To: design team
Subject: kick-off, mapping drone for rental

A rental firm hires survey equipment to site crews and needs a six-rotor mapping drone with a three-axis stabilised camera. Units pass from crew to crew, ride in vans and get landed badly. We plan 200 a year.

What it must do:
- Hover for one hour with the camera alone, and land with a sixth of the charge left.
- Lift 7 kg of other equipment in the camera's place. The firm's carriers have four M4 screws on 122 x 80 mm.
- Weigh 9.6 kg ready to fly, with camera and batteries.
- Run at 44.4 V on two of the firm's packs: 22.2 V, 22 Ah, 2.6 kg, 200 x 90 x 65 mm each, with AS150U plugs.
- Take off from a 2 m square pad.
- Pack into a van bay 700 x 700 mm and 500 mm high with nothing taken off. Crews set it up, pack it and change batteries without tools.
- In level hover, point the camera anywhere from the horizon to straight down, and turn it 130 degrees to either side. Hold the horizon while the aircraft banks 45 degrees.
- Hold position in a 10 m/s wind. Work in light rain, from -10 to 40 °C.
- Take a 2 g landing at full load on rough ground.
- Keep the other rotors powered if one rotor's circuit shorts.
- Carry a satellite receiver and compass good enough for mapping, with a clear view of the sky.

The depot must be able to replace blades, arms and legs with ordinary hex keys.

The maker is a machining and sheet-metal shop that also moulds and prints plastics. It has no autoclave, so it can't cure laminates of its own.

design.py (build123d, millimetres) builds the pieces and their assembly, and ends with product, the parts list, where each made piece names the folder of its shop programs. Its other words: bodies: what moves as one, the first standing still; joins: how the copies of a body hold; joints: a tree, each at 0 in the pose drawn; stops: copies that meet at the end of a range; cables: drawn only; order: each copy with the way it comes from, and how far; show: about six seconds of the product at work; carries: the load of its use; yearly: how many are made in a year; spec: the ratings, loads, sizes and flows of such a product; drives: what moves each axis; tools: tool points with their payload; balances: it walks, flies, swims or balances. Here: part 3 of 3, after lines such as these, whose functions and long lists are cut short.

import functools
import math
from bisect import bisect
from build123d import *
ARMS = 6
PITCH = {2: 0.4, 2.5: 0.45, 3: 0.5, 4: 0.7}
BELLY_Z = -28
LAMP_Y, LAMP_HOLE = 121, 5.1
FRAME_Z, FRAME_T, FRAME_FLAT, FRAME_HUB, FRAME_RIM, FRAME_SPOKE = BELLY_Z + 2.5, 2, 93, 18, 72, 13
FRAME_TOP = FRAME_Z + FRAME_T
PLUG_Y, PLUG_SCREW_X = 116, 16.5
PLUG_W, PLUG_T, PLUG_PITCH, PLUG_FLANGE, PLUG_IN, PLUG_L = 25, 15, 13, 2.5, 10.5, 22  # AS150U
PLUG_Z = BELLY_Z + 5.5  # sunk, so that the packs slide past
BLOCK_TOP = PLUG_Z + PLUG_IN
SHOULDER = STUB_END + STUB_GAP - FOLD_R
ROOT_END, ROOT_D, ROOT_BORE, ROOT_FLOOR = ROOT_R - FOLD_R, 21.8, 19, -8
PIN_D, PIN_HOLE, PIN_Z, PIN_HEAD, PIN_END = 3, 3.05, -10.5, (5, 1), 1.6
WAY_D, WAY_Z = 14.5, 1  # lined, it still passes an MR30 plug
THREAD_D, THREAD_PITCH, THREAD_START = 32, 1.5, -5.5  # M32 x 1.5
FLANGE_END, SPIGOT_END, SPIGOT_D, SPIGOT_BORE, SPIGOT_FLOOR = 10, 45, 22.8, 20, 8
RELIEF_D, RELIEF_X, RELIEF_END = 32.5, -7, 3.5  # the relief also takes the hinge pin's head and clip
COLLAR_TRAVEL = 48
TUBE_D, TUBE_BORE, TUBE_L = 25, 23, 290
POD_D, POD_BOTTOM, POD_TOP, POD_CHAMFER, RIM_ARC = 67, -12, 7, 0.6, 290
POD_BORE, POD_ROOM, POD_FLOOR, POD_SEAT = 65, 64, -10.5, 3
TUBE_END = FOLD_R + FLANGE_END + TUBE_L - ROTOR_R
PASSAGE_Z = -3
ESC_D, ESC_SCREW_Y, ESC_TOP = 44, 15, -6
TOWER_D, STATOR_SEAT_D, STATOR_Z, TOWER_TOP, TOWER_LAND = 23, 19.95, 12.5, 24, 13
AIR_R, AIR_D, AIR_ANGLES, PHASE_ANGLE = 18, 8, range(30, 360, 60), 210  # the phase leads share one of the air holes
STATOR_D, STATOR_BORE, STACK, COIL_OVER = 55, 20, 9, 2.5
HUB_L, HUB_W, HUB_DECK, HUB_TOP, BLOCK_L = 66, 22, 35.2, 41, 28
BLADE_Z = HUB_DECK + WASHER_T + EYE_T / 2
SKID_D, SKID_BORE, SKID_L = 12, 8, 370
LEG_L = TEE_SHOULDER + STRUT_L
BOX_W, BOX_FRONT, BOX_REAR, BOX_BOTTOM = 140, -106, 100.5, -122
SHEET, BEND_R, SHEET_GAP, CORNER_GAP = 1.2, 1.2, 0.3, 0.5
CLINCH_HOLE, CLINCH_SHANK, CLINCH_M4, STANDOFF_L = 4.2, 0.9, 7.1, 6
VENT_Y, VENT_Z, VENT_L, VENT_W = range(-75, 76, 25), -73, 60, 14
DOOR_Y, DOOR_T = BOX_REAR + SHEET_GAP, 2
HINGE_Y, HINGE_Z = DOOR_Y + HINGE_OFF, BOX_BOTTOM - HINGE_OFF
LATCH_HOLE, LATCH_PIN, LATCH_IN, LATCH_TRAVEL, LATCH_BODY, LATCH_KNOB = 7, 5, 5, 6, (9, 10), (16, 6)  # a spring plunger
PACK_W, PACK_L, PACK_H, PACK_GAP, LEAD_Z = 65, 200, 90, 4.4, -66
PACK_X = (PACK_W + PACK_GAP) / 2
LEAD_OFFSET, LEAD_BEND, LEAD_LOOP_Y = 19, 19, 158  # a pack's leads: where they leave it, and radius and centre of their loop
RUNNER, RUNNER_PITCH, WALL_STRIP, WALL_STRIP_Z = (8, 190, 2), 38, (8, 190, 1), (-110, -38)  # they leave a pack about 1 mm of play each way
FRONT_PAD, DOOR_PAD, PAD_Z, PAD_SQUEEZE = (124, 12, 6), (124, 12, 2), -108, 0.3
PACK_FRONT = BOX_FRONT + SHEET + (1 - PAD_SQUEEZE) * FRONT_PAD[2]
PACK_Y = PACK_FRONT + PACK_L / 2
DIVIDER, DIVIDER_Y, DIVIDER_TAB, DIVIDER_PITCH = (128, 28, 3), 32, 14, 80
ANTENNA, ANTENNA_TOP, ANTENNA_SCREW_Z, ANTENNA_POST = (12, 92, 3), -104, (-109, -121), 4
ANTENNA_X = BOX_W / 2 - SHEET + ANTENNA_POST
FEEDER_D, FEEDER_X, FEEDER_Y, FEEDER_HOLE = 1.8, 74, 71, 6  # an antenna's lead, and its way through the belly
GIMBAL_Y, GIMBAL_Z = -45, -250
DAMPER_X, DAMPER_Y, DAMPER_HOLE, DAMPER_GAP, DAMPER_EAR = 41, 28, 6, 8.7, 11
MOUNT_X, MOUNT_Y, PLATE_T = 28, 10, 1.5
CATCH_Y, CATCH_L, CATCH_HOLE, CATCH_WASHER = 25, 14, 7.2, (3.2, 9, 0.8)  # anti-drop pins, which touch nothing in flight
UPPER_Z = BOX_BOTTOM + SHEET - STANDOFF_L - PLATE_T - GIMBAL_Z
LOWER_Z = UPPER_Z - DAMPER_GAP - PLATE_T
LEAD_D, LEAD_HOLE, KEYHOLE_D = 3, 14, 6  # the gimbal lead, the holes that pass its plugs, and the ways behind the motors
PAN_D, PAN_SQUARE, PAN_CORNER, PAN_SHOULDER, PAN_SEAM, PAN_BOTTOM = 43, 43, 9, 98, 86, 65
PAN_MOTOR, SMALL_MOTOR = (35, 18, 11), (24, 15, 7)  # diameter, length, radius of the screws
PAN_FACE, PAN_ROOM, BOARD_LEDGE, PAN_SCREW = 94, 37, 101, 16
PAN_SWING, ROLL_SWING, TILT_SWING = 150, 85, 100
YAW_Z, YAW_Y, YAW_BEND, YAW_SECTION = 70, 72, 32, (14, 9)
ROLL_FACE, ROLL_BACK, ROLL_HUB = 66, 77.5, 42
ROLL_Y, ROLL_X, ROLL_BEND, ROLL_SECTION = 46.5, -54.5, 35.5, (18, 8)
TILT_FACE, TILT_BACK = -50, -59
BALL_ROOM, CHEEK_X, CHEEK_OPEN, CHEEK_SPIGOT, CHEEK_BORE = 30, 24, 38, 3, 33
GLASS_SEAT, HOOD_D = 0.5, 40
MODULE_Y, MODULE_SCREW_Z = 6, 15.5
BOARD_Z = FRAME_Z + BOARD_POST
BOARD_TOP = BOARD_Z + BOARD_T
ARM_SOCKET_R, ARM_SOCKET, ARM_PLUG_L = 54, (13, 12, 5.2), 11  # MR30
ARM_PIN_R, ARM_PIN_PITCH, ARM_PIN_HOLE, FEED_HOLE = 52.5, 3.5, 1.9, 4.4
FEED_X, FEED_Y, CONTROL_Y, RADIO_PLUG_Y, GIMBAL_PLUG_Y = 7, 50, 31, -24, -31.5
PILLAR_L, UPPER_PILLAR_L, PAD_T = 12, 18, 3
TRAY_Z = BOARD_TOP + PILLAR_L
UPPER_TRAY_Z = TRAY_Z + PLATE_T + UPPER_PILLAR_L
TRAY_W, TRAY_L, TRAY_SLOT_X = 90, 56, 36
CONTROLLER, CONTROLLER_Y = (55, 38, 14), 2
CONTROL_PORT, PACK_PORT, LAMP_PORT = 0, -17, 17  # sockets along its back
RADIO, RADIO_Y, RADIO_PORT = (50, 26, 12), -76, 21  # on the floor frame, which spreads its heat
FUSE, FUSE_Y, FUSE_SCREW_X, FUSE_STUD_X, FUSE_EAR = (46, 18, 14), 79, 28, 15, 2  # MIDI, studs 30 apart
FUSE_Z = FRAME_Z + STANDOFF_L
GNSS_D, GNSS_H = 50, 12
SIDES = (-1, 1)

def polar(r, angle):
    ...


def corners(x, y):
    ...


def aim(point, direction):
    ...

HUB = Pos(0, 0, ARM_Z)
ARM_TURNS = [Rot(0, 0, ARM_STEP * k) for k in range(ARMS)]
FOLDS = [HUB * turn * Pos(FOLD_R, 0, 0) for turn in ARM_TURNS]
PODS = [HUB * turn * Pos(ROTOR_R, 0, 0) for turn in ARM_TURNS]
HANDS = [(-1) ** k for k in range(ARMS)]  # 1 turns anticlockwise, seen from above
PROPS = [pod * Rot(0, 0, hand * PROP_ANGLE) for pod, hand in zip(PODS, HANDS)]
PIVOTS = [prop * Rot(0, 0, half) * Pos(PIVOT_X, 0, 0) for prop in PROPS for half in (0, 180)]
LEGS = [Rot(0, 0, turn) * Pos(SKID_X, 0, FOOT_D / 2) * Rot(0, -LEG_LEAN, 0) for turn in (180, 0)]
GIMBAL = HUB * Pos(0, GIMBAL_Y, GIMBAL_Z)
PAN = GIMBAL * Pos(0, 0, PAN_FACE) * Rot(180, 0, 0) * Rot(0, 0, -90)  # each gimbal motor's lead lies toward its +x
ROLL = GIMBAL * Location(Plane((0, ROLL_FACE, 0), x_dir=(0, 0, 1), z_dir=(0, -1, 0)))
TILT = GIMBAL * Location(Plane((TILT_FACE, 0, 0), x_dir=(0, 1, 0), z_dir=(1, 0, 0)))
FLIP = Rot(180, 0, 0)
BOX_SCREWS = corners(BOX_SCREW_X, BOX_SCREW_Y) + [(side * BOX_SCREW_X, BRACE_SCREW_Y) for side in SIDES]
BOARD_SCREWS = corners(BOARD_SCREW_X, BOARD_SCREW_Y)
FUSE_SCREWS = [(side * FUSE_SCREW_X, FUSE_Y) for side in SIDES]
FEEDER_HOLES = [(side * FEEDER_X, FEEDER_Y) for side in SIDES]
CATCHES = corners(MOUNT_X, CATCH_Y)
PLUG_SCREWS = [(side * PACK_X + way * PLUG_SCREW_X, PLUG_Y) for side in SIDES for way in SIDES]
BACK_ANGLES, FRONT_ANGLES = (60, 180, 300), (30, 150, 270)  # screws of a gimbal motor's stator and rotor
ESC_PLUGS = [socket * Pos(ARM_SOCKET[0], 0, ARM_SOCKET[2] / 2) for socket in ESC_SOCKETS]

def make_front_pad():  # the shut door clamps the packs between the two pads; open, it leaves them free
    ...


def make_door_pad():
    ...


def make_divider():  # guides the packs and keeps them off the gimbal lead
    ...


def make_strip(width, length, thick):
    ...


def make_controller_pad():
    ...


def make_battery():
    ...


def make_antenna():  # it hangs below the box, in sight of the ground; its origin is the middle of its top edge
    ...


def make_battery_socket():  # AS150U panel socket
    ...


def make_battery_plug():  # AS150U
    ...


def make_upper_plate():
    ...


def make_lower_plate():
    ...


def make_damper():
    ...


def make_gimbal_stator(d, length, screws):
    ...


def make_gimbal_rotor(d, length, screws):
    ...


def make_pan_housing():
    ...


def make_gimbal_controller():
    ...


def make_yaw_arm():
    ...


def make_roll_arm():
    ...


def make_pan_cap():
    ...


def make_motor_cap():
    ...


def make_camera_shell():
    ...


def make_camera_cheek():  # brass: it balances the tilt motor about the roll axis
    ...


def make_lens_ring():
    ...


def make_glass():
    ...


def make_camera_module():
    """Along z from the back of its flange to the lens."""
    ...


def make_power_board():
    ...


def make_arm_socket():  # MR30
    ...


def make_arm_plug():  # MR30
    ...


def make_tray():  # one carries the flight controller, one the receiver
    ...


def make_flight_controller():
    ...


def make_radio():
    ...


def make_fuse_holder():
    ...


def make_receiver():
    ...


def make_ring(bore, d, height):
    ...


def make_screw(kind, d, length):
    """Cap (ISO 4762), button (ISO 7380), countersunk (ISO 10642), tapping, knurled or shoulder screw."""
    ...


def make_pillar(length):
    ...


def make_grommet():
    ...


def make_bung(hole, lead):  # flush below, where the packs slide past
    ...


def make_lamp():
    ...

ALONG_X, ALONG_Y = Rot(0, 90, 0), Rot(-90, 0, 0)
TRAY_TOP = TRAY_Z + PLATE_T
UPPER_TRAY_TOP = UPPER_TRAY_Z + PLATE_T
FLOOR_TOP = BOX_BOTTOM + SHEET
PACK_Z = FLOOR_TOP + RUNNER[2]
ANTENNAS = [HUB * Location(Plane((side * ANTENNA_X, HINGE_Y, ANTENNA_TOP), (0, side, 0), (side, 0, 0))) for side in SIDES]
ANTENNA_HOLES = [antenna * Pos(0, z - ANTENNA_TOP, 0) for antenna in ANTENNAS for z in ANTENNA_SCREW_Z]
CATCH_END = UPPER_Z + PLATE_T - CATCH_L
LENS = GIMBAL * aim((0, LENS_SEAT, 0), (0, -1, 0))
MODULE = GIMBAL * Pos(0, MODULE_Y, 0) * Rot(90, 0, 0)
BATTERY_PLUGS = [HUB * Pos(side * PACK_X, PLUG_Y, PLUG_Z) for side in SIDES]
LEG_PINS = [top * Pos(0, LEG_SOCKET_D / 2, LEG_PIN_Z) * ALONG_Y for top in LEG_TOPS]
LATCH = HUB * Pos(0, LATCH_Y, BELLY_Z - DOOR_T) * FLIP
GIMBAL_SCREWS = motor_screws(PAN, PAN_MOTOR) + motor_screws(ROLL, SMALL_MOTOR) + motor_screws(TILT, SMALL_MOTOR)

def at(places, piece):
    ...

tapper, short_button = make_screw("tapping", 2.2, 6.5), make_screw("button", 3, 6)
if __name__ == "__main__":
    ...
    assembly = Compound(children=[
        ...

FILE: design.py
        *at([HUB * Pos(side * PACK_X + edge * RUNNER_PITCH / 2, PACK_Y, FLOOR_TOP) for side in SIDES for edge in SIDES], make_strip(*RUNNER)),  # Runner
        *at([HUB * Pos(side * (BOX_W / 2 - SHEET), PACK_Y, z) * Rot(0, -side * 90, 0) for side in SIDES for z in WALL_STRIP_Z], make_strip(*WALL_STRIP)),  # Wall strip
        HUB * Pos(0, BOX_FRONT + SHEET, PAD_Z) * ALONG_Y * make_front_pad(),  # Front pad-1
        HUB * Pos(0, DOOR_Y - DOOR_PAD[2], PAD_Z) * ALONG_Y * make_door_pad(),  # Door pad-1
        HUB * Pos(-DIVIDER[2] / 2, DIVIDER_Y, FLOOR_TOP) * ALONG_X * Rot(0, 0, 90) * make_divider(),  # Divider-1
        *at([HUB * Pos(side * PACK_X, PACK_Y, PACK_Z) for side in SIDES], make_battery()),  # Battery
        *at(BATTERY_PLUGS, make_battery_socket()),  # Battery socket
        *at([plug * Pos(0, 0, -PLUG_FLANGE) for plug in BATTERY_PLUGS], make_battery_plug()),  # Battery plug
        *at([HUB * Pos(*xy, PLUG_Z - PLUG_FLANGE) * FLIP for xy in PLUG_SCREWS], make_screw("tapping", 2.9, 9.5)),  # Plug screw
        *at([HUB * Pos(0, GIMBAL_Y, BOX_BOTTOM), GIMBAL * Pos(0, 0, LOWER_Z + (PLATE_T - SHEET) / 2)], make_grommet()),  # Grommet
        HUB * Pos(0, GIMBAL_Y, 0) * make_bung(LEAD_HOLE, LEAD_D),  # Belly bung-1
        *at([HUB * Pos(*xy, 0) for xy in FEEDER_HOLES], make_bung(FEEDER_HOLE, FEEDER_D)),  # Antenna bung
        *at([hole * Pos(0, 0, -ANTENNA_POST) for hole in ANTENNA_HOLES], make_ring(3, CLINCH_HOLE, ANTENNA_POST)),  # Antenna standoff
        *at(ANTENNAS, make_antenna()),  # Antenna
        *at([hole * Pos(0, 0, ANTENNA[2]) for hole in ANTENNA_HOLES], short_button),  # Antenna screw
        # gimbal
        *at([HUB * Pos(x, GIMBAL_Y + y, FLOOR_TOP) * FLIP for x, y in corners(MOUNT_X, MOUNT_Y)], make_ring(3, CLINCH_HOLE, STANDOFF_L)),  # Gimbal standoff
        *at([GIMBAL * Pos(*xy, UPPER_Z) * FLIP for xy in corners(MOUNT_X, MOUNT_Y)], short_button),  # Mount screw
        GIMBAL * Pos(0, 0, UPPER_Z) * make_upper_plate(),  # Upper damper plate-1
        *at([GIMBAL * Pos(*xy, LOWER_Z + PLATE_T) for xy in corners(DAMPER_X, DAMPER_Y)], make_damper()),  # Damper
        GIMBAL * Pos(0, 0, LOWER_Z) * make_lower_plate(),  # Lower damper plate-1
        *at([GIMBAL * Pos(*xy, UPPER_Z + PLATE_T) * FLIP for xy in CATCHES], make_ring(3, CLINCH_HOLE, CATCH_L)),  # Anti-drop pin
        *at([GIMBAL * Pos(*xy, CATCH_END) * FLIP for xy in CATCHES], make_ring(*CATCH_WASHER)),  # Anti-drop washer
        *at([GIMBAL * Pos(*xy, CATCH_END - CATCH_WASHER[2]) * FLIP for xy in CATCHES], short_button),  # Anti-drop screw
        *at([GIMBAL * Pos(*xy, LOWER_Z + PLATE_T) for xy in corners(PAN_SCREW, PAN_SCREW)], tapper),  # Housing screw
        GIMBAL * make_pan_housing(),  # Pan housing-1
        GIMBAL * Pos(0, 0, BOARD_LEDGE) * make_gimbal_controller(),  # Gimbal controller-1
        PAN * make_gimbal_stator(*PAN_MOTOR),  # Pan stator-1
        PAN * make_gimbal_rotor(*PAN_MOTOR),  # Pan rotor-1
        *at([ROLL, TILT], make_gimbal_stator(*SMALL_MOTOR)),  # Gimbal stator
        *at([ROLL, TILT], make_gimbal_rotor(*SMALL_MOTOR)),  # Gimbal rotor
        *at(GIMBAL_SCREWS, make_screw("cap", 2, 5)),  # Gimbal screw
        GIMBAL * make_yaw_arm(),  # Yaw arm-1
        GIMBAL * Pos(0, 0, PAN_BOTTOM) * FLIP * make_pan_cap(),  # Pan cap-1
        GIMBAL * make_roll_arm(),  # Roll arm-1
        *at([GIMBAL * aim((0, ROLL_BACK, 0), (0, 1, 0)), GIMBAL * aim((TILT_BACK, 0, 0), (-1, 0, 0))], make_motor_cap()),  # Motor cap
        GIMBAL * make_camera_shell(),  # Camera shell-1
        GIMBAL * ALONG_X * make_camera_cheek(),  # Camera cheek-1
        MODULE * make_camera_module(),  # Camera module-1
        *at([MODULE * Pos(0, side * MODULE_SCREW_Z, 2) for side in SIDES], tapper),  # Module screw
        LENS * make_lens_ring(),  # Lens ring-1
        LENS * Pos(0, 0, GLASS_SEAT) * make_glass(),  # Lens glass-1
        # avionics
        HUB * Pos(0, 0, BOARD_Z) * make_power_board(),  # Power board-1
        *at([HUB * turn * Pos(ARM_SOCKET_R, 0, BOARD_TOP) for turn in ARM_TURNS], make_arm_socket()),  # Arm socket
        *at([HUB * turn * Pos(ARM_SOCKET_R + ARM_SOCKET[0], 0, BOARD_TOP + ARM_SOCKET[2] / 2) for turn in ARM_TURNS], make_arm_plug()),  # Arm plug
        *at([HUB * Pos(*xy, BOARD_TOP) for xy in BOARD_SCREWS], make_pillar(PILLAR_L)),  # Pillar
        *at([HUB * Pos(*xy, TRAY_TOP) for xy in BOARD_SCREWS], make_pillar(UPPER_PILLAR_L)),  # Upper pillar
        *at([HUB * Pos(0, 0, z) for z in (TRAY_Z, UPPER_TRAY_Z)], make_tray()),  # Tray
        *at([HUB * Pos(*xy, UPPER_TRAY_TOP) for xy in BOARD_SCREWS], short_button),  # Tray screw
        HUB * Pos(0, CONTROLLER_Y, TRAY_TOP) * make_controller_pad(),  # Controller pad-1
        HUB * Pos(0, CONTROLLER_Y, TRAY_TOP + PAD_T) * make_flight_controller(),  # Flight controller-1
        HUB * Pos(0, RADIO_Y, FRAME_TOP) * make_radio(),  # Radio-1
        *at([HUB * Pos(*xy, FRAME_Z) for xy in FUSE_SCREWS], make_ring(3, CLINCH_HOLE, STANDOFF_L)),  # Fuse standoff
        HUB * Pos(0, FUSE_Y, FUSE_Z) * make_fuse_holder(),  # Main fuse-1
        *at([HUB * Pos(*xy, FUSE_Z + FUSE_EAR) for xy in FUSE_SCREWS], short_button),  # Fuse screw
        HUB * Pos(0, 0, UPPER_TRAY_TOP) * make_receiver(),  # Satellite receiver-1
        HUB * Pos(0, LAMP_Y, 0) * ALONG_Y * make_lamp(),  # Status lamp-1
    ])


# ================================================================ product
def spot(place, x=0, y=0, z=0):
    return [round(v, 3) for v in (place * Pos(x, y, z)).position]


def way(place, x=0, y=0, z=0):
    return [round(v, 6) for v in (place * Pos(x, y, z)).position - place.position]


def copies(name, count, group=0):
    """Names of the count copies that belong to this arm, leg or motor."""
    return [f"{name}-{group * count + i + 1}" for i in range(count)]


def blade(i):
    """The name of the blade on pivot i."""
    return f"Blade {'CCW' if HANDS[i // 2] > 0 else 'CW'}-{i // 4 * 2 + i % 2 + 1}"


def made(folder, material, finish, **more):
    return {"folder": folder, "material": material, "finish": finish, **more}


def bought(name, finish=None, material=None, grams=None, **more):
    return {key: value for key, value in {"bought": name, "finish": finish, "material": material, "grams": grams, **more}.items() if value is not None}


def thread(male, d, start, end, pitch=None):
    return {"male": male, "d": d, "pitch": pitch or PITCH[d], "from": list(start), "to": list(end)}


def motor_threads(motor, angles, face, depth):
    return [thread(False, 2, (*polar(motor[2], a), face), (*polar(motor[2], a), face + depth)) for a in angles]


def put(names, direction, travel, place=HUB):
    return {"put": [names] if isinstance(names, str) else list(names), "from": way(place, *direction), "travel": travel}


ABOVE, BELOW, OUT, IN, REAR, FRONT = (0, 0, 1), (0, 0, -1), (1, 0, 0), (-1, 0, 0), (0, 1, 0), (0, -1, 0)
BLACK, SATIN, DARK, CLEAR_COAT = "#202022 anodised", "#2b2b2e anodised", "#333336 anodised", "#c8cacc anodised"
WHITE, CHARCOAL, CARBON, SCREW = "#f4f4f4 paint", "#242427 paint", "#26262a plastic", "blackened steel"
ALLOY, DURAL = "aluminium 6061-T6", "aluminium 7075-T6"
MOTOR_RATING = "170 rpm/V, 44.4 V, 26 A peak"
LATCH_UNIT = "press-in spring plunger latch with knurled knob, pin 5, stroke 6, spring 6 N shut and 12 N drawn"
PAN_UNIT = "brushless gimbal motor 35x18 with driver, magnetic encoder and hollow shaft, 12 V 0.6 A"
SMALL_UNIT = "brushless gimbal motor 24x15 with driver, magnetic encoder and hollow shaft, 12 V 0.4 A"

pieces = {
    "Shell": made("shell", "PA6", WHITE),
    "Floor frame": made("floor_frame", ALLOY, CLEAR_COAT),
    "Root block": made("root_block", ALLOY, CLEAR_COAT),
    "Leg beam": made("leg_beam", DURAL, CLEAR_COAT),
    "Hatch ring": made("hatch_ring", ALLOY, CLEAR_COAT),
    "Socket block": made("socket_block", "PA12", WHITE),
    "Cover": made("cover", "PA12", WHITE),
    "Cover gasket": made("cover_gasket", "foam", "black foam"),
    "Root fitting": made("root_fitting", DURAL, BLACK, threads=[thread(True, THREAD_D, (SHOULDER, 0, 0), (THREAD_START, 0, 0), THREAD_PITCH)]),
    "Arm fitting": made("arm_fitting", DURAL, BLACK),
    "Collar": made("collar", ALLOY, BLACK, threads=[thread(False, THREAD_D, (SHOULDER, 0, 0), (RELIEF_X, 0, 0), THREAD_PITCH)]),
    "Pod": made("pod", ALLOY, BLACK),
    "Motor base": made("motor_base", ALLOY, BLACK),
    "Rotor ring": made("rotor_ring", "mild steel S235", CHARCOAL),
    "Bell cap": made("bell_cap", ALLOY, SATIN),
    "Motor shaft": made("motor_shaft", "stainless steel 303", "stainless steel"),
    "Hub": made("hub", DURAL, SATIN),
    "Hub plate": made("hub_plate", DURAL, DARK),
    "Blade CCW": made("blade_ccw", "PA6-GF30", "#3a3a3c plastic"),
    "Blade CW": made("blade_cw", "PA6-GF30", "#3a3a3c plastic"),
    "Leg socket": made("leg_socket", ALLOY, BLACK),
    "Skid tee": made("skid_tee", ALLOY, BLACK),
    "Skid foot": made("skid_foot", "rubber EPDM", "#303032 rubber"),
    "Battery box": made("battery_box", "aluminium 5052-H32", SATIN),
    "Battery door": made("battery_door", "aluminium 5052-H32", SATIN),
    "Front pad": made("front_pad", "foam", "black foam"),
    "Door pad": made("door_pad", "foam", "black foam"),
    "Divider": made("divider", "phenolic laminate", CARBON),
    "Controller pad": made("controller_pad", "foam", "black foam"),
    "Upper damper plate": made("upper_plate", ALLOY, BLACK),
    "Lower damper plate": made("lower_plate", ALLOY, BLACK),
    "Pan housing": made("pan_housing", "PA12", CHARCOAL),
    "Yaw arm": made("yaw_arm", "PA12", CHARCOAL),
    "Roll arm": made("roll_arm", "PA12", CHARCOAL),
    "Pan cap": made("pan_cap", "PA12", CHARCOAL),
    "Motor cap": made("motor_cap", "PA12", CHARCOAL),
    "Camera shell": made("camera_shell", "PA12", CHARCOAL),
    "Camera cheek": made("camera_cheek", "brass C360", CHARCOAL),
    "Lens ring": made("lens_ring", ALLOY, "#1c1e2c anodised"),
    "Tray": made("tray", "phenolic laminate", CARBON),
    "Power board": made("power_board", "FR4", "green"),

    "Arm tube": bought("3K carbon tube 25x23x290, cut and drilled", CARBON, "carbon fibre", 34),
    "Strut": bought("3K carbon tube 18x16x360, cut and drilled", CARBON, "carbon fibre", 30),
    "Skid": bought("3K carbon tube 12x8x370", CARBON, "carbon fibre", 36),
    "Stator": bought(f"stator 55x9 with its winding of 24 varnished copper coils, for a brushless outer-rotor motor, {MOTOR_RATING}", "copper", "electrical steel", 116),
    "Magnet set": bought(f"ring of 28 magnets for a brushless outer-rotor motor 55x9, {MOTOR_RATING}", "nickel", "neodymium", 21),
    "Speed controller": bought("potted FOC speed controller 12S with two MR30 sockets, 44.4 V, 30 A", "#15502a plastic", "aluminium", 25,
                               threads=[thread(False, 2.5, (0, side * ESC_SCREW_Y, POD_FLOOR), (0, side * ESC_SCREW_Y, POD_FLOOR + 4)) for side in SIDES]),
    "Bearing outer ring": bought("BEARING 696"),
    "Bearing inner ring": bought("BEARING 696"),
    "Shaft clip": bought("DIN6799 5"),
    "Preload spring": bought("single-turn wave spring 6.1x8.5, free height 1.2, 15 N at 0.6", "stainless steel", "stainless spring steel 301", 0.05),
    "Hinge pin": bought("clevis pin 3x12 with head and groove for a clip", "stainless steel", "stainless steel 420", 0.9),
    "Pin clip": bought("DIN6799 2.3"),
    "Shaft shim": bought("brass shim washer 6.1x8.5x0.5", "brass", "brass C260", 0.1),
    "Tube pin": bought("spring pin 2x4 to ISO 8752", "stainless steel", "stainless spring steel 301", 0.06),
    "Root sleeve": bought("silicone cable sleeve 18x19x7.5", "black rubber", "silicone", 0.25),
    "Fold sleeve": bought("silicone cable sleeve 13.5x14.5x7.5", "black rubber", "silicone", 0.2),
    "Pod sleeve": bought("silicone cable sleeve 13.5x14.5x18.5", "black rubber", "silicone", 0.45),
    "Phase sleeve": bought("silicone cable sleeve 7x8x3.5", "black rubber", "silicone", 0.05),
    "Collar seal": bought("ORING 27x1.5", material="rubber EPDM"),  # squeezed a fifth, it brakes the collar against shaking loose
    "Blade washer": bought("PTFE thrust washer 6.2x16x0.5", "black plastic", "PTFE", 0.2),
    "Wave spring": bought("single-turn wave spring 6.4x12, free height 1.3, 50 N at 0.8", "stainless steel", "stainless spring steel 301", 0.1),
    "Box standoff": bought("STANDOFF M4x6"),
    "Payload standoff": bought("STANDOFF M4x6"),  # clinched in from above, so that the load seats its flush head
    "Antenna standoff": bought("STANDOFF M3x4"),
    "Anti-drop pin": bought("STANDOFF M3x14"),
    "Anti-drop washer": bought("large washer 3.2x9x0.8 to ISO 7093", SCREW, "mild steel S235", 0.35),
    "Pod buffer": bought("FOOT 12x3"),
    "Tee buffer": bought("FOOT 12x3"),
    "Runner": bought("self-adhesive nylon slide strip 8x190x2", "black plastic", "PA6", 3.5),
    "Wall strip": bought("self-adhesive nylon slide strip 8x190x1", "black plastic", "PA6", 1.7),
    "Board standoff": bought("STANDOFF M3x12"),
    "Fuse standoff": bought("STANDOFF M3x6"),
    # screws in metal threads go in with medium threadlocker
    "Foot screw": bought("ISO7380 M4x10", SCREW),
    "Ring screw": bought("ISO10642 M3x8", SCREW),
    "Antenna screw": bought("ISO7380 M3x6", SCREW),
    "Anti-drop screw": bought("ISO7380 M3x6", SCREW),
    "Cover screw": bought("ISO7380 M2.5x8", SCREW),
    "Stub screw": bought("ISO7380 M2.5x5", SCREW),
    "Locating screw": bought("ISO7380 M2.5x4", SCREW),
    "Controller screw": bought("ISO7380 M2.5x4", SCREW),
    "Clamp screw": bought("ISO4762 M3x14", SCREW),  # 0.6 N m, so as not to crush the tube
    "Motor screw": bought("ISO4762 M3x12", SCREW),
    "Pivot screw": bought("ISO10642 M3x8", SCREW),
    "Propeller screw": bought("ISO7380 M3x16", SCREW),
    "Socket screw": bought("ISO4762 M3x14", SCREW),
    "Box screw": bought("ISO7380 M4x8", SCREW),
    "Mount screw": bought("ISO7380 M3x6", SCREW),
    "Tray screw": bought("ISO7380 M3x6"),
    "Fuse screw": bought("ISO7380 M3x6"),
    "Gimbal screw": bought("ISO4762 M2x5", SCREW),
    "Housing screw": bought("TAPPING 2.2x6.5"),
    "Module screw": bought("TAPPING 2.2x6.5"),
    "Plug screw": bought("TAPPING 2.9x9.5"),
    "Door nut": bought("CLINCH M3"),
    "Gimbal standoff": bought("STANDOFF M3x6"),
    "Door pivot": bought("shoulder screw M3x4 with nylon locking patch, shoulder 4x3.5", SCREW, "stainless steel", 1, threads=[thread(True, 3, (0, 0, 0), (0, 0, -4))]),  # its shoulder seats on the nut
    "Latch pin": bought(LATCH_UNIT, BLACK, "stainless steel", 6),
    "Latch body": bought(LATCH_UNIT, BLACK, "aluminium", 2),
    "Leg thumb screw": bought("knurled thumb screw M3x25 with nylon locking patch", SCREW, "stainless steel", 5, threads=[thread(True, 3, (0, 0, -17), (0, 0, -25))]),
    **{name: bought(f"nylon hexagon spacer M3x{length}, male and female", "black plastic", "PA6", grams,
                    threads=[thread(True, 3, (0, 0, 0), (0, 0, -6)), thread(False, 3, (0, 0, length), (0, 0, length - 7))])
       for name, length, grams in (("Pillar", PILLAR_L, 0.4), ("Upper pillar", UPPER_PILLAR_L, 0.55))},
    "Grommet": bought("slit rubber grommet 3x14", "black rubber", "rubber EPDM", 0.8),
    "Belly bung": bought("slit rubber cable bung 3x14", "black rubber", "rubber EPDM", 1.3),
    "Antenna bung": bought("slit rubber cable bung 1.8x6", "black rubber", "rubber EPDM", 0.3),
    "Damper": bought("rubber gimbal damping ball 13x9", "#606064 rubber", "silicone", 1),
    "Battery": bought("hard-cased lithium-polymer battery 6S 22.2 V 22 Ah, 200x90x65, with pull loop, protection board, thermistor and isolated CAN gauge", "#1d1e22 plastic", "lithium polymer", 2600),
    "Main fuse": bought("MIDI fuse 125 A 58 V in its covered holder", "black plastic", "PA6", 28),
    "Battery socket": bought("AS150U panel socket with four signal pins, 150 A", "black plastic", "PA6", 16),
    "Battery plug": bought("AS150U anti-spark plug with four signal pins, 150 A", "black plastic", "PA6", 17),
    "Arm socket": bought("MR30PW board socket, 3 poles, 30 A", "yellow plastic", "PA6", 1.5),
    **{name: bought("MR30 plug, 3 poles, 30 A", "yellow plastic", "PA6", 1.5) for name in ("Arm plug", "Pod plug", "Phase plug")},
    "Flight controller": bought("flight controller with gyroscopes, accelerometers and barometer, 5 V 2.5 W", "orange plastic", "aluminium", 38),
    "Radio": bought("control and video radio with two antenna sockets, 5 V 4 W", "aluminium", "aluminium", 30),
    "Antenna": bought("blade dipole antenna 2.4 GHz, 92x12x3, with coaxial lead", "black plastic", "ABS", 5),
    "Satellite receiver": bought("RTK satellite receiver with antenna and compass, 5 V 1 W", "black plastic", "ABS", 32),
    "Status lamp": bought("LED 5", "green plastic"),
    "Gimbal controller": bought("three-axis gimbal controller board, 12 V 0.5 W", "green plastic", "FR4", 6),
    "Pan stator": bought(PAN_UNIT, BLACK, "aluminium", 28, threads=motor_threads(PAN_MOTOR, BACK_ANGLES, 0, 4)),
    "Pan rotor": bought(PAN_UNIT, BLACK, "aluminium", 18, threads=motor_threads(PAN_MOTOR, FRONT_ANGLES, PAN_MOTOR[1], -4)),
    "Gimbal stator": bought(SMALL_UNIT, BLACK, "aluminium", 13, threads=motor_threads(SMALL_MOTOR, BACK_ANGLES, 0, 4)),
    "Gimbal rotor": bought(SMALL_UNIT, BLACK, "aluminium", 8, threads=motor_threads(SMALL_MOTOR, FRONT_ANGLES, SMALL_MOTOR[1], -4)),
    "Camera module": bought("12-megapixel 4K camera module with lens and inertial sensor, 12 V 2 W", "black plastic", "aluminium", 30),
    "Lens glass": bought("coated window glass 24x1.5", "#0c0d14 glass", "glass", 1.7),
}

bodies, joints, joins, stops, drives, cables, order = {"frame": ["Shell-1"]}, [], [], [], [], [], []


def joint(name, kind, on, moves, place, point, axis, **more):
    joints.append({"name": name, "type": kind, "on": on, "moves": moves, "at": spot(place, *point), "axis": way(place, *axis), **more})


def cable(d, finish, *points):
    """Each point: body, place, where in that place, and the way the cable runs there."""
    cables.append({"d": d, "finish": finish, "through": [[body, spot(place, *point), way(place, *run)] for body, place, point, run in points]})


# ---- skeleton and shell
joins += [[name, "Floor frame-1", "press"] for name in copies("Box standoff", len(BOX_SCREWS)) + copies("Board standoff", 4) + copies("Fuse standoff", 2)]  # clinched, as are those in box, door and gimbal
# the shell carries no flight load: elastic polyurethane sealant beds it on frame, ring and root fittings, and lets it swell
joins += [[f"{name}-1", "Shell-1", "glue"] for name in ("Floor frame", "Hatch ring", "Socket block", "Status lamp")]
joins += [["Cover gasket-1", "Hatch ring-1", "glue"], *([bung, "Shell-1", "press"] for bung in ("Belly bung-1", *copies("Antenna bung", 2)))]
order += [{"put": ["Shell-1"]}, {"put": ["Status lamp-1"], "path": [[0, -50, 0], [0, 0, 60]]}, {"put": ["Antenna bung-1"], "path": [[0, 0, 10], [30, -30, 0], [0, 0, 60]]},
          {"put": ["Antenna bung-2"], "path": [[0, 0, 10], [-30, -30, 0], [0, 0, 60]]},
          {"group": "floor", "steps": [{"put": ["Floor frame-1"]}, put(copies("Board standoff", 4) + copies("Fuse standoff", 2), BELOW, 15), put(copies("Box standoff", len(BOX_SCREWS)), ABOVE, 15),
                                       put("Leg beam-1", ABOVE, 20), put(copies("Root block", ARMS), ABOVE, 20), put(copies("Foot screw", ARMS), BELOW, 15)]},
          put("@floor", ABOVE, 70), put(copies("Leg socket", 2), BELOW, 20), put(copies("Socket screw", 8), ABOVE, 70),
          put("Hatch ring-1", ABOVE, 20), put(copies("Ring screw", 2 * ARMS), ABOVE, 25), put("Belly bung-1", ABOVE, 70), put("Socket block-1", BELOW, 25),
          put(copies("Battery socket", 2), BELOW, 30), put(copies("Plug screw", 4), BELOW, 20)]

# ---- arms, motors and propellers
BLADE_SWING, BLADE_STOWED = 91, 80  # the tang meets the hub's block; laid back along the arm
COLLAR_OUT, LEG_SCREW_OUT, LEG_OUT = 360 * COLLAR_TRAVEL / THREAD_PITCH, 360 * 52, LEG_L + 50
for k, (fold, pod, prop) in enumerate(zip(FOLDS, PODS, PROPS)):
    n, arm, collar, rotor = k + 1, f"arm {k + 1}", f"collar {k + 1}", f"rotor {k + 1}"
    outer, inner, sleeves = copies("Bearing outer ring", 2, k), copies("Bearing inner ring", 2, k), copies("Fold sleeve", 2, k)
    bodies[arm] = [f"{name}-{n}" for name in ("Arm fitting", "Hinge pin", "Pin clip", "Collar seal", "Arm tube", "Tube pin", "Pod", "Locating screw", "Speed controller", "Pod plug", "Phase plug",
                                              "Motor base", "Stator", "Pod sleeve", "Phase sleeve")]
    bodies[arm] += outer + sleeves[1:] + copies("Clamp screw", 2, k) + copies("Controller screw", 2, k) + copies("Motor screw", 4, k)
    bodies[collar] = [f"Collar-{n}"]
    bodies[rotor] = [f"{name}-{n}" for name in ("Bell cap", "Rotor ring", "Magnet set", "Motor shaft", "Preload spring", "Shaft shim", "Shaft clip", "Hub", "Hub plate")] + inner
    bodies[rotor] += [copy for name in ("Blade washer", "Wave spring", "Pivot screw", "Propeller screw") for copy in copies(name, 2, k)]
    # all arms fold while it stands; a side arm then rests with its buffer on the leg, and goes the last few degrees when that leg is off
    freed = {f"lock {n}": COLLAR_OUT, f"blade fold {2 * n - 1}": HANDS[k] * BLADE_STOWED, f"blade fold {2 * n}": -HANDS[k] * BLADE_STOWED}
    leg = {0: 2, ARMS // 2: 1}.get(k)
    if leg:
        freed |= {f"leg screw {leg}": LEG_SCREW_OUT, f"leg release {leg}": LEG_OUT}
        bodies[arm] += [f"Pod buffer-{3 - leg}"]
        joins += [[f"Pod buffer-{3 - leg}", f"Pod-{n}", "glue"]]
    joint(f"fold {n}", "hinge", "frame", arm, fold, (0, 0, PIN_Z), REAR, range=[0, 90], after=freed, holds_by=[f"Collar-{n}", f"Root fitting-{n}"], lifted=bool(leg))
    # the collar comes off the root's thread after eight turns; it then slides clear, and rides on the tube as the arm folds
    joint(f"lock {n}", "screw", "frame", collar, fold, (0, 0, 0), OUT, pitch=THREAD_PITCH, range=[0, COLLAR_OUT], comes_out=True)
    joint(f"spin {n}", "hinge", arm, rotor, pod, (0, 0, TOWER_TOP), (0, 0, HANDS[k]))
    stops += [{"joint": f"fold {n}", "at": angle, "between": [f"Arm fitting-{n}", f"Root fitting-{n}"]} for angle in (0, 90)]
    # 170 rpm/V gives 0.056 N m/A: 13 A continuous, 26 A peak; full thrust of 53 N takes 1.25 N m at 5,500 rpm
    drives.append({"joint": f"spin {n}", "by": [f"Stator-{n}", f"Magnet set-{n}"], "rated": 0.73, "peak": 1.45, "speed": 33000, "brake": False})
    for i in (2 * k, 2 * k + 1):
        bodies[f"blade {i + 1}"] = [blade(i)]
        joint(f"blade fold {i + 1}", "hinge", rotor, f"blade {i + 1}", PIVOTS[i], (0, 0, BLADE_Z), ABOVE, range=[-BLADE_SWING, BLADE_SWING], holds_by=[f"Wave spring-{i + 1}", blade(i)])
    joins += [[f"Root fitting-{n}", f"Root block-{n}", "glue"], [f"Arm fitting-{n}", f"Arm tube-{n}", "glue"], [f"Stator-{n}", f"Motor base-{n}", "glue"],  # toughened epoxy
              [f"Bell cap-{n}", f"Rotor ring-{n}", "glue"], [f"Magnet set-{n}", f"Rotor ring-{n}", "glue"],
              [f"Tube pin-{n}", f"Arm fitting-{n}", "press"], [f"Pod-{n}", f"Arm tube-{n}", "clamp"], [f"Motor shaft-{n}", f"Bell cap-{n}", "press"], [f"Root fitting-{n}", "Shell-1", "glue"],
              [f"Root sleeve-{n}", f"Root fitting-{n}", "glue"], [sleeves[0], f"Root fitting-{n}", "glue"], [sleeves[1], f"Arm fitting-{n}", "glue"], [f"Pod sleeve-{n}", f"Pod-{n}", "glue"],
              [f"Phase sleeve-{n}", f"Motor base-{n}", "glue"], *([ring, f"Motor base-{n}", "press"] for ring in outer),
              *([ring, f"Motor shaft-{n}", "glue"] for ring in inner),  # retaining compound, cured under the spring's preload
              *([f"{name}-{n}", f"Speed controller-{n}", "press"] for name in ("Pod plug", "Phase plug"))]
    # the bell is balanced with its magnets in it; blades are paired to 0.05 g, and each propeller is balanced on its hub
    bell = [{"put": [f"Bell cap-{n}"]}, put(f"Motor shaft-{n}", ABOVE, 40), put(f"Rotor ring-{n}", BELOW, 40), put(f"Magnet set-{n}", BELOW, 30)]
    motor = [{"put": [f"Motor base-{n}"]}, put([outer[1], inner[1]], ABOVE, 20), put([outer[0], inner[0]], BELOW, 20), put(f"Phase sleeve-{n}", BELOW, 10),
             put([f"Stator-{n}", f"Preload spring-{n}"], ABOVE, 30), put(f"@bell {n}", ABOVE, 40), put(f"Shaft shim-{n}", BELOW, 10), {"put": [f"Shaft clip-{n}"], "path": [way(prop, -10, 0, 0), [0, 0, -15]]}]
    drive = [{"put": [f"Pod-{n}"]}, put(f"Pod sleeve-{n}", IN, 50, pod), put(f"Speed controller-{n}", ABOVE, 30), put(copies("Controller screw", 2, k), BELOW, 15)]
    root = [{"put": [f"Root fitting-{n}"]}, put(f"Root sleeve-{n}", IN, 15, fold), put(sleeves[0], OUT, 20, fold)]
    boom = [{"put": [f"Arm fitting-{n}"]}, put(sleeves[1], IN, 20, fold), put(f"Collar seal-{n}", OUT, 45, fold), put(f"Arm tube-{n}", OUT, 45, fold), put(f"Tube pin-{n}", BELOW, 10)]
    blades = [{"put": [f"Hub plate-{n}"]}, put(copies("Wave spring", 2, k), BELOW, 15), put([blade(2 * k), blade(2 * k + 1)], BELOW, 15), put(copies("Blade washer", 2, k), BELOW, 15),
              put(f"Hub-{n}", BELOW, 20), put(copies("Pivot screw", 2, k), BELOW, 15)]
    order += [{"group": f"{name} {n}", "steps": steps} for name, steps in (("bell", bell), ("motor", motor), ("drive", drive), ("root", root), ("boom", boom), ("propeller", blades))]
    # the finished arm lead is drawn through to the open pod; both plugs go in before the motor closes it
    order += [put(f"@root {n}", OUT, 120, fold), put(f"Stub screw-{2 * n - 1}", FRONT, 12, fold), put(f"Stub screw-{2 * n}", REAR, 12, fold),
              put(f"@boom {n}", OUT, 20, fold), put(f"Hinge pin-{n}", FRONT, 30, fold), put(f"Pin clip-{n}", ABOVE, 4), put(f"Collar-{n}", OUT, TUBE_L + 40, fold),
              put(f"@drive {n}", OUT, 40, fold), put(f"Locating screw-{n}", ABOVE, 12), put(copies("Clamp screw", 2, k), REAR, 25, fold),
              *({"put": [f"{name}-{n}"], "path": [way(pod * plug, 7, 0, 0), [0, 0, 30]]} for name, plug in zip(("Pod plug", "Phase plug"), ESC_PLUGS)),
              put(f"@motor {n}", ABOVE, 30), put(copies("Motor screw", 4, k), BELOW, 25)]
order += [put(copies("Pod buffer", 2), BELOW, 10)]

# ---- avionics; the cover carries nothing, and fits any way round
joins += [[f"Arm socket-{n}", "Power board-1", "solder"] for n in range(1, ARMS + 1)]
joins += [[f"Arm plug-{n}", f"Arm socket-{n}", "press"] for n in range(1, ARMS + 1)]  # plugs hold by their sprung contacts
joins += [["Controller pad-1", "Tray-1", "glue"], ["Flight controller-1", "Controller pad-1", "glue"], ["Radio-1", "Floor frame-1", "glue"], ["Satellite receiver-1", "Tray-2", "glue"]]  # double-sided tape
order += [put(["Main fuse-1", "Radio-1"], ABOVE, 60), put(copies("Fuse screw", 2), ABOVE, 60),
          {"group": "board", "steps": [{"put": ["Power board-1"]}, put(copies("Arm socket", ARMS), ABOVE, 10)]}, put("@board", ABOVE, 60), put(copies("Pillar", 4), ABOVE, 60),
          *({"put": [f"Arm plug-{k + 1}"], "path": [way(turn, 7, 0, 0), [0, 0, 60]]} for k, turn in enumerate(ARM_TURNS)),
          put("Tray-1", ABOVE, 40), put(copies("Upper pillar", 4), ABOVE, 40), put("Controller pad-1", ABOVE, 40), put("Flight controller-1", ABOVE, 40),
          put("Tray-2", ABOVE, 30), put(copies("Tray screw", 4), ABOVE, 30), put("Satellite receiver-1", ABOVE, 30),
          put("Cover gasket-1", ABOVE, 20), put("Cover-1", ABOVE, 30), put(copies("Cover screw", 6), ABOVE, 20)]

# ---- gimbal and camera
SCREW_SETS = [copies("Gimbal screw", 3, i) for i in range(6)]  # pan, roll and tilt: stator, then rotor
bodies["pan"] = ["Yaw arm-1", "Pan rotor-1", "Pan cap-1", "Gimbal stator-1", "Motor cap-1", *SCREW_SETS[1], *SCREW_SETS[2]]
bodies["roll"] = ["Roll arm-1", "Gimbal rotor-1", "Gimbal stator-2", "Motor cap-2", *SCREW_SETS[3], *SCREW_SETS[4]]
bodies["camera"] = ["Camera shell-1", "Gimbal rotor-2", "Camera cheek-1", "Camera module-1", "Lens ring-1", "Lens glass-1", *copies("Module screw", 2), *SCREW_SETS[5]]
joint("pan", "hinge", "frame", "pan", GIMBAL, (0, 0, PAN_SEAM), ABOVE, range=[-PAN_SWING, PAN_SWING])
joint("roll", "hinge", "pan", "roll", GIMBAL, (0, ROLL_FACE - 8, 0), REAR, range=[-ROLL_SWING, ROLL_SWING])
joint("tilt", "hinge", "roll", "camera", GIMBAL, (TILT_FACE + 8, 0, 0), OUT, range=[-TILT_SWING, TILT_SWING])
stops += [{"joint": name, "at": side * swing, "between": [lug, groove]} for side in SIDES for name, swing, lug, groove in (
    ("pan", PAN_SWING, "Yaw arm-1", "Pan housing-1"), ("roll", ROLL_SWING, "Roll arm-1", "Yaw arm-1"), ("tilt", TILT_SWING, "Camera shell-1", "Roll arm-1"))]
drives += [{"joint": "pan", "by": ["Pan stator-1", "Pan rotor-1"], "rated": 0.06, "peak": 0.1, "speed": 120, "brake": False},
           {"joint": "roll", "by": ["Gimbal stator-1", "Gimbal rotor-1"], "rated": 0.03, "peak": 0.045, "speed": 120, "brake": False},
           {"joint": "tilt", "by": ["Gimbal stator-2", "Gimbal rotor-2"], "rated": 0.03, "peak": 0.045, "speed": 120, "brake": False}]
# a bead of silicone, which seals them and peels off for service
joins += [[a, b, "glue"] for a, b in (("Pan cap-1", "Yaw arm-1"), ("Motor cap-1", "Yaw arm-1"), ("Motor cap-2", "Roll arm-1"), ("Camera cheek-1", "Camera shell-1"),
                                      ("Lens ring-1", "Camera shell-1"), ("Lens glass-1", "Lens ring-1"), ("Gimbal controller-1", "Pan housing-1"))]
joins += [[damper, plate, "snap"] for damper in copies("Damper", 4) for plate in ("Upper damper plate-1", "Lower damper plate-1")] + [["Grommet-2", "Lower damper plate-1", "snap"]]
joins += [[pin, "Upper damper plate-1", "press"] for pin in copies("Anti-drop pin", 4)]
order += [{"group": "mount", "steps": [{"put": ["Upper damper plate-1"]}, put(copies("Anti-drop pin", 4), ABOVE, 20)]}, {"group": "gimbal", "steps": [
    {"put": ["Pan housing-1"]}, put(["Pan stator-1", "Pan rotor-1"], BELOW, 30), put(SCREW_SETS[0], ABOVE, 30), put("Gimbal controller-1", ABOVE, 20),
    put("Yaw arm-1", BELOW, 30), put(SCREW_SETS[1], BELOW, 20), put(["Gimbal stator-1", "Gimbal rotor-1"], FRONT, 30), put(SCREW_SETS[2], REAR, 20),
    put("Roll arm-1", FRONT, 30), put(SCREW_SETS[3], FRONT, 20), put(["Gimbal stator-2", "Gimbal rotor-2"], OUT, 30), put(SCREW_SETS[4], IN, 20),
    put("Camera shell-1", OUT, 80), put(SCREW_SETS[5], OUT, 80), put("Camera module-1", FRONT, 50), put(copies("Module screw", 2), FRONT, 50),
    put("Lens ring-1", FRONT, 15), put("Lens glass-1", FRONT, 10), put("Camera cheek-1", OUT, 10), put("Pan cap-1", BELOW, 10), put("Motor cap-1", REAR, 10), put("Motor cap-2", IN, 10),
    put("Lower damper plate-1", ABOVE, 10), put("Grommet-2", ABOVE, 10), put(copies("Housing screw", 4), ABOVE, 15), put(copies("Damper", 4), ABOVE, 15), put("@mount", ABOVE, 20),
    put(copies("Anti-drop washer", 4), BELOW, 10), put(copies("Anti-drop screw", 4), BELOW, 12)]}]

# ---- battery box
bodies["door"] = ["Battery door-1", "Door pad-1", "Latch body-1", *copies("Door nut", 2), *copies("Door pivot", 2)]
bodies["latch"] = ["Latch pin-1"]
joint("door", "hinge", "frame", "door", HUB, (0, HINGE_Y, HINGE_Z), IN, range=[0, 90], after={"latch": LATCH_TRAVEL}, holds_by="hand")
joint("latch", "slide", "door", "latch", LATCH, (0, 0, 0), ABOVE, range=[0, LATCH_TRAVEL], holds_by=["Latch pin-1", "Latch body-1"])
stops += [{"joint": "door", "at": 0, "between": ["Battery door-1", "Socket block-1"]}, {"joint": "door", "at": 90, "between": ["Battery door-1", "Battery box-1"]},
          *({"joint": "latch", "at": end, "between": ["Latch pin-1", "Latch body-1"]} for end in (0, LATCH_TRAVEL))]
BOX_STANDOFFS = copies("Gimbal standoff", 4) + copies("Payload standoff", 4)
joins += [[name, "Battery box-1", "press"] for name in BOX_STANDOFFS + copies("Antenna standoff", 4)] + [[name, "Battery door-1", "press"] for name in (*copies("Door nut", 2), "Latch body-1")]
joins += [[name, "Battery box-1", "glue"] for name in (*copies("Runner", 4), *copies("Wall strip", 4), "Front pad-1", "Divider-1")] + [["Door pad-1", "Battery door-1", "glue"], ["Grommet-1", "Battery box-1", "snap"]]
joins += [[f"Battery plug-{n}", f"Battery socket-{n}", "press"] for n in (1, 2)]  # plugs hold by their sprung contacts
order += [{"group": "box", "steps": [{"put": ["Battery box-1"]}, put(BOX_STANDOFFS, ABOVE, 100), put(copies("Antenna standoff", 2), OUT, 10), put(copies("Antenna standoff", 2, 1), IN, 10),
                                     put(["Grommet-1", *copies("Runner", 4), "Divider-1", "Front pad-1"], ABOVE, 100), put(copies("Wall strip", 2), OUT, 10), put(copies("Wall strip", 2, 1), IN, 10)]},
          put("@box", BELOW, 30), put(copies("Box screw", len(BOX_SCREWS)), BELOW, 110), put("@gimbal", BELOW, 30), put(copies("Mount screw", 4), BELOW, 30), put(copies("Battery", 2), REAR, 230),
          {"group": "door", "steps": [{"put": ["Battery door-1"]}, put("Door nut-1", OUT, 10), put("Door nut-2", IN, 10), put("Door pad-1", FRONT, 10), put(["Latch body-1", "Latch pin-1"], BELOW, 15)]},
          {"put": ["@door"], "path": [[0, 0, -8], [0, 40, 0]]}, put("Door pivot-1", IN, 15), put("Door pivot-2", OUT, 15), put(copies("Battery plug", 2), BELOW, 20),
          put("Antenna-1", IN, 10), put("Antenna-2", OUT, 10), put(copies("Antenna screw", 2), IN, 15), put(copies("Antenna screw", 2, 1), OUT, 15)]

# ---- landing gear
for i, (leg, pin) in enumerate(zip(LEGS, LEG_PINS)):
    n, feet = i + 1, copies("Skid foot", 2, i)
    bodies[f"leg {n}"] = [f"Strut-{n}", f"Skid tee-{n}", f"Tee buffer-{n}", f"Skid-{n}", *feet]
    bodies[f"leg screw {n}"] = [f"Leg thumb screw-{n}"]
    joint(f"leg screw {n}", "screw", "frame", f"leg screw {n}", pin, (0, 0, 0), ABOVE, pitch=PITCH[3], range=[0, LEG_SCREW_OUT], comes_out=True)
    # the strut leaves its socket after 32 mm; the rest of the range carries it clear of the folding arms
    joint(f"leg release {n}", "slide", "frame", f"leg {n}", leg, (0, 0, LEG_L - 10), BELOW, range=[0, LEG_OUT], after={f"leg screw {n}": LEG_SCREW_OUT},
          holds_by=[f"Leg thumb screw-{n}", f"Strut-{n}"], comes_out=True, lifted=True)
    joins += [[f"Skid tee-{n}", f"Strut-{n}", "glue"], [f"Skid-{n}", f"Skid tee-{n}", "glue"], [f"Tee buffer-{n}", f"Skid tee-{n}", "glue"], *([foot, f"Skid-{n}", "press"] for foot in feet)]
    order += [{"group": f"leg {n}", "steps": [{"put": [f"Skid tee-{n}"]}, put(f"Skid-{n}", REAR, SKID_L, leg), put(f"Strut-{n}", ABOVE, 40, leg), put(feet[0], FRONT, 30, leg), put(feet[1], REAR, 30, leg),
                                               put(f"Tee buffer-{n}", BELOW, 10, leg)]},
              put(f"@leg {n}", BELOW, 50, leg), put(f"Leg thumb screw-{n}", REAR, 35, leg)]

order += [put([f"@propeller {k + 1}"], ABOVE, 30) for k in range(ARMS)] + [put(copies("Propeller screw", 2 * ARMS), ABOVE, 25)]

# ---- electrics
# Rails:
#   44.4 V, 23 A in hover, 47 A with full payload, 116 A at full thrust, 134 A at the controllers' limit: two 6S 22 Ah packs in series, by 150 A
#   plugs (the isolator) and 8 AWG wire to the power board. The 125 A main fuse lies in the link between the packs, and each arm has a 30 A fuse
#   on the board, so that a short in one arm leaves five rotors running.
#   12 V, 2 A: step-down converter on the power board, fused before and behind, for gimbal and camera alone (1.6 A).
#   5 V, 3 A: step-down converter on the power board, fused, for flight controller, radio, receiver and lamp (1.5 A).
# Loads and sensors:
#   Rotor motors: a 30 A speed controller in each pod, limited to 22 A, with three phase leads on an MR30 plug. It draws 19 A at full thrust from
#   the arm lead (2 x 16 AWG and a signal wire, an MR30 plug at each end), and reports speed, current and temperature back on the signal wire.
#   Pan, roll and tilt motors with their drivers and encoders, and the camera: two micro-coaxial leads each (supply, data) from the gimbal
#   controller, which hangs on the ten-core gimbal lead (a JST GH plug at each end). A payload in the gimbal's place takes the same lead.
#   Packs: each reports its cells, temperature and current to the flight controller by isolated CAN, through its plug's signal pins; the weaker
#   one starts the return. A divider on the power board gives their sum, by the control leads.
#   Receiver and lamp: leads from the flight controller. Radio: leads from the power board, and a coaxial lead to each antenna.
#   There is no brake or stop button: the handset disarms the motors, and the battery plugs cut them off.
ARM_LEAD_Z, WIRE, ARM_WIRE, PHASE_WIRE, SIGNAL_WIRE, COAX = BOARD_TOP + ARM_SOCKET[2] / 2, 6.3, 3, 2, 1.5, 0.6
CROWN, PACK_REAR = 10.5, PACK_FRONT + PACK_L  # leads in the shell stay under the ledge
SLACK = [(64 + 30 * i, 8 * (-1) ** i) for i in range(8)]  # waves in the tube, twice what the fold draws out
for k, (turn, fold, pod) in enumerate(zip(ARM_TURNS, FOLDS, PODS)):
    arm, (supply, phases) = f"arm {k + 1}", (pod * plug * Pos(ARM_PLUG_L, 0, 0) for plug in ESC_PLUGS)
    for pole, d, colour in ((-1, ARM_WIRE, "red"), (0, SIGNAL_WIRE, "white"), (1, ARM_WIRE, "black")):
        y = pole * 2.4
        cable(d, f"{colour} rubber", ("frame", HUB * turn, (ARM_SOCKET_R + ARM_SOCKET[0] + ARM_PLUG_L, pole * ARM_PIN_PITCH, ARM_LEAD_Z), OUT), ("frame", fold, (ROOT_END, y, -6.4), (1, 0, 0.4)),
              ("frame", fold, (-95, y, 0), OUT), ("frame", fold, (ROOT_FLOOR, y, WAY_Z), OUT), (arm, fold, (SPIGOT_FLOOR, y, WAY_Z), OUT), (arm, fold, (34, y, -3), OUT),
              *((arm, fold, (x, y, z), OUT) for x, z in SLACK), (arm, pod, (TUBE_END, y, PASSAGE_Z), OUT), (arm, supply, (0, -pole * ARM_PIN_PITCH, 0), IN))
    # the phase leads lie in a loop, so that the motor can be lifted off and unplugged
    hole_x, hole_y = polar(AIR_R, PHASE_ANGLE)
    for pole, colour in ((-1, "red"), (0, "yellow"), (1, "blue")):
        x = hole_x + pole * 2.1
        cable(PHASE_WIRE, f"{colour} rubber", (arm, phases, (0, pole * ARM_PIN_PITCH, 0), OUT), (arm, pod, (-3.5, 21 - pole * 2.8, -1.2), IN), (arm, pod, (x, 9, 1), FRONT),
              (arm, pod, (x, hole_y + 6, 1), FRONT), (arm, pod, (x, hole_y, POD_TOP), ABOVE), (arm, pod, (x, hole_y, STATOR_Z - COIL_OVER), ABOVE))


def arch(d, finish, start, end, crown):
    """A lead in the shell that rises from one terminal and comes down on another."""
    a, b = Vector(*start[:2], crown), Vector(*end[:2], crown)
    run = (b - a).normalized()
    bends = a + run * (crown - start[2]), b - run * (crown - end[2])
    cable(d, finish, ("frame", HUB, start, ABOVE), *(("frame", HUB, tuple(point), tuple(run)) for point in bends), ("frame", HUB, end, BELOW))


def lead(d, finish, *points):
    """A lead on the airframe; each point with the way it runs there."""
    cable(d, finish, *(("frame", HUB, point, run) for point, run in points))


CONTROL_Z, CONTROL_REAR = TRAY_TOP + PAD_T + CONTROLLER[2] / 2, CONTROLLER_Y + CONTROLLER[1] / 2
for side, colour in zip(SIDES, ("red", "black")):
    x, plug_end = side * PACK_X, PLUG_Z - PLUG_FLANGE - PLUG_L
    # a pack's leads hang in a loop, so that its plug can be drawn and laid aside
    aside, loop_z = side * LEAD_OFFSET, LEAD_Z - LEAD_BEND
    for lane, d, shade in ((x - PLUG_PITCH / 2, WIRE, "red"), (x, 2.5, "white"), (x + PLUG_PITCH / 2, WIRE, "black")):
        lead(d, f"{shade} rubber", ((lane + aside, PACK_REAR, LEAD_Z), REAR), ((lane + aside, PLUG_Y, LEAD_Z - 5.5), (0, 1, -0.8)), ((lane + aside, LEAD_LOOP_Y, loop_z - LEAD_BEND), REAR),
             ((lane + aside / 2, LEAD_LOOP_Y + LEAD_BEND, loop_z), (-side * 0.5, 0, 1)), ((lane, LEAD_LOOP_Y, LEAD_Z), FRONT), ((lane, PLUG_Y + LEAD_BEND, LEAD_Z), FRONT), ((lane, PLUG_Y, plug_end), ABOVE))
    # each feed crosses over the link beside it, so that their loops cancel at the compass: under 0.05 microtesla an ampere lie level there
    lead(WIRE, f"{colour} rubber", ((x + side * PLUG_PITCH / 2, PLUG_Y, BLOCK_TOP), ABOVE), ((side * 26, 99, CROWN), (-side * 0.8, -1, 0)),
         ((side * 6, 71, CROWN - 1), (-side * 0.15, -1, -0.15)), ((side * FEED_X, FEED_Y, BOARD_TOP), BELOW))
    lead(WIRE, "blue rubber", ((x - side * PLUG_PITCH / 2, PLUG_Y, BLOCK_TOP), (0, -0.3, 1)), ((side * 22, 97, 2.5), (-side * 0.35, -1, 0)),
         ((side * FUSE_STUD_X, FUSE_Y - 2, FUSE_Z + FUSE[2]), (-side * 0.3, -1, -1)))
    lead(SIGNAL_WIRE, "white rubber", ((x, PLUG_Y - 5, BLOCK_TOP), ABOVE), ((side * 30, 98, -3), (-side * 0.2, -1, 0)), ((side * 24, 60, 5), (-side * 0.3, -1, 0.2)),
         ((PACK_PORT, 38, CONTROL_Z + side), (-(side + 1) * 0.4, -1, 0)), ((PACK_PORT, CONTROL_REAR - 5, CONTROL_Z + side), FRONT))
    lead(FEEDER_D, "black rubber", ((side * (ANTENNA_X + ANTENNA[2] / 2), HINGE_Y, ANTENNA_TOP), ABOVE), ((side * FEEDER_X, 90, -66), (0, -1, 1)), ((side * FEEDER_X, FEEDER_Y, BELLY_Z - 4), ABOVE),
         ((side * FEEDER_X, FEEDER_Y, FRAME_TOP + 3), ABOVE), ((side * 70, 45, 0), FRONT), ((side * 66, -30, 0), (-side * 0.3, -1, 0)),
         ((side * 29, RADIO_Y + 8, 0), (-side, -1, 0)), ((side * RADIO_PORT, RADIO_Y, FRAME_TOP + RADIO[2]), BELOW))
# the gimbal lead bows between the packs, so that the dampers can work and the gimbal can be let down and unplugged
cable(LEAD_D, "black rubber", ("frame", HUB, (0, GIMBAL_PLUG_Y - 2.5, BOARD_TOP + 2), FRONT), ("frame", HUB, (0, GIMBAL_Y, FRAME_TOP + 2), BELOW), ("frame", HUB, (0, GIMBAL_Y, BELLY_Z), BELOW),
      ("frame", HUB, (0, GIMBAL_Y - 30, VENT_Z), BELOW), ("frame", HUB, (0, GIMBAL_Y, FLOOR_TOP + 1), BELOW), ("frame", GIMBAL, (0, 0, BOARD_LEDGE + 4.5), BELOW))
for side, finish in zip(SIDES, ("red rubber", "black rubber")):
    x = side * 1.1
    lead(2, finish, ((CONTROL_PORT + x, CONTROL_Y, BOARD_TOP), ABOVE), ((CONTROL_PORT + x, CONTROL_Y, TRAY_TOP), ABOVE), ((CONTROL_PORT + x, CONTROL_REAR - 5, CONTROL_Z), FRONT))
    arch(2, finish, (x, RADIO_PLUG_Y, BOARD_TOP), (x, RADIO_Y + RADIO[1] / 4, FRAME_TOP + RADIO[2]), CROWN)
    lead(SIGNAL_WIRE, finish, ((CONTROLLER[0] / 2 - 5, CONTROLLER_Y + x, CONTROL_Z), OUT), ((TRAY_SLOT_X, 1 + x, UPPER_TRAY_Z), ABOVE), ((GNSS_D / 2 - 5, x, UPPER_TRAY_TOP + GNSS_H / 3), IN))
    lead(1, finish, ((LAMP_PORT + x, CONTROL_REAR - 5, CONTROL_Z), REAR), ((14 + x, 50, 17), (-0.3, 1, 0)), ((x, 80, 15), (0, 1, -0.2)), ((x, LAMP_Y - 4, 0), REAR))
    cable(COAX, finish, ("frame", PAN, (PAN_MOTOR[2], x, PAN_FACE - BOARD_LEDGE), ABOVE), ("frame", PAN, (PAN_MOTOR[2], x, 0), ABOVE))
for i in range(6):
    lane, goal = (i - 2.5) * COAX, ("roll motor", "camera", "tilt motor")[i // 2]
    run = [("frame", GIMBAL, (lane, 0, BOARD_LEDGE), BELOW), ("frame", GIMBAL, (lane, 0, PAN_FACE), BELOW), ("pan", GIMBAL, (lane, 0, YAW_Z + 5), BELOW), ("pan", GIMBAL, (lane, 5, YAW_Z), REAR),
           ("pan", GIMBAL, (lane, YAW_Y - YAW_BEND, YAW_Z), REAR), ("pan", GIMBAL, (lane, YAW_Y, YAW_Z - YAW_BEND), BELOW)]
    if goal == "roll motor":
        run += [("pan", GIMBAL, (lane, YAW_Y, 13), BELOW), ("pan", GIMBAL, (lane, ROLL_FACE, 7), FRONT)]
    else:
        run += [("pan", GIMBAL, (lane, YAW_Y, 5), BELOW), ("pan", GIMBAL, (lane, YAW_Y - 5, 0), FRONT), ("roll", GIMBAL, (0, ROLL_Y + 5, lane), FRONT), ("roll", GIMBAL, (-5, ROLL_Y, lane), IN),
                ("roll", GIMBAL, (ROLL_X + ROLL_BEND, ROLL_Y, lane), IN), ("roll", GIMBAL, (ROLL_X, ROLL_Y - ROLL_BEND + 0.5, lane), FRONT)]
    if goal == "tilt motor":
        run += [("roll", GIMBAL, (TILT_FACE, 7, lane), OUT)]
    if goal == "camera":
        run += [("roll", GIMBAL, (ROLL_X, 5, lane), FRONT), ("roll", GIMBAL, (ROLL_X + 5, 0, lane), OUT), ("camera", GIMBAL, (-BALL_ROOM, 0, lane), OUT), ("camera", GIMBAL, (-12, 0, lane), OUT)]
    cable(COAX, ("red rubber", "black rubber")[i % 2], *run)


def spun(turns):
    return {f"spin {k + 1}": 360 * turns for k in range(ARMS)}


product = {
    "name": "Six-rotor mapping drone with gimbal camera",
    "yearly": 200,
    "pieces": pieces,
    "bodies": bodies,
    "joins": joins,
    "joints": joints,
    "stops": stops,
    "drives": drives,
    "tools": [{"on": "Battery box-1", "at": spot(HUB, 0, 0, FLOOR_TOP - STANDOFF_L), "payload_kg": 7}],  # between the four hard points
    "balances": True,
    "cables": cables,
    "order": order,
    "carries": [{"on": copies("Payload standoff", 4), "newtons": 69}],
    "show": [{"move": spun(2), "seconds": 1.2},
             {"move": {**spun(6), "tilt": 90}, "seconds": 1.4, "steady": True},
             {"move": {**spun(10), "pan": 80, "tilt": 35, "roll": 20}, "seconds": 1.4, "steady": True},
             {"move": {**spun(14), "pan": -80, "roll": -20}, "seconds": 1.4, "steady": True},
             {"move": {**spun(16), "pan": 0, "roll": 0, "tilt": 0}, "seconds": 1.2}],
    "spec": {"grams": 9600, "volts": 44.4, "watts": 1000, "run_hours": 1,
             "loads": [{"on": f"Hub-{k + 1}", "newtons": 53, "way": [0, 0, 1], "at": spot(pod, 0, 0, HUB_TOP)} for k, pod in enumerate(PODS)]},
}
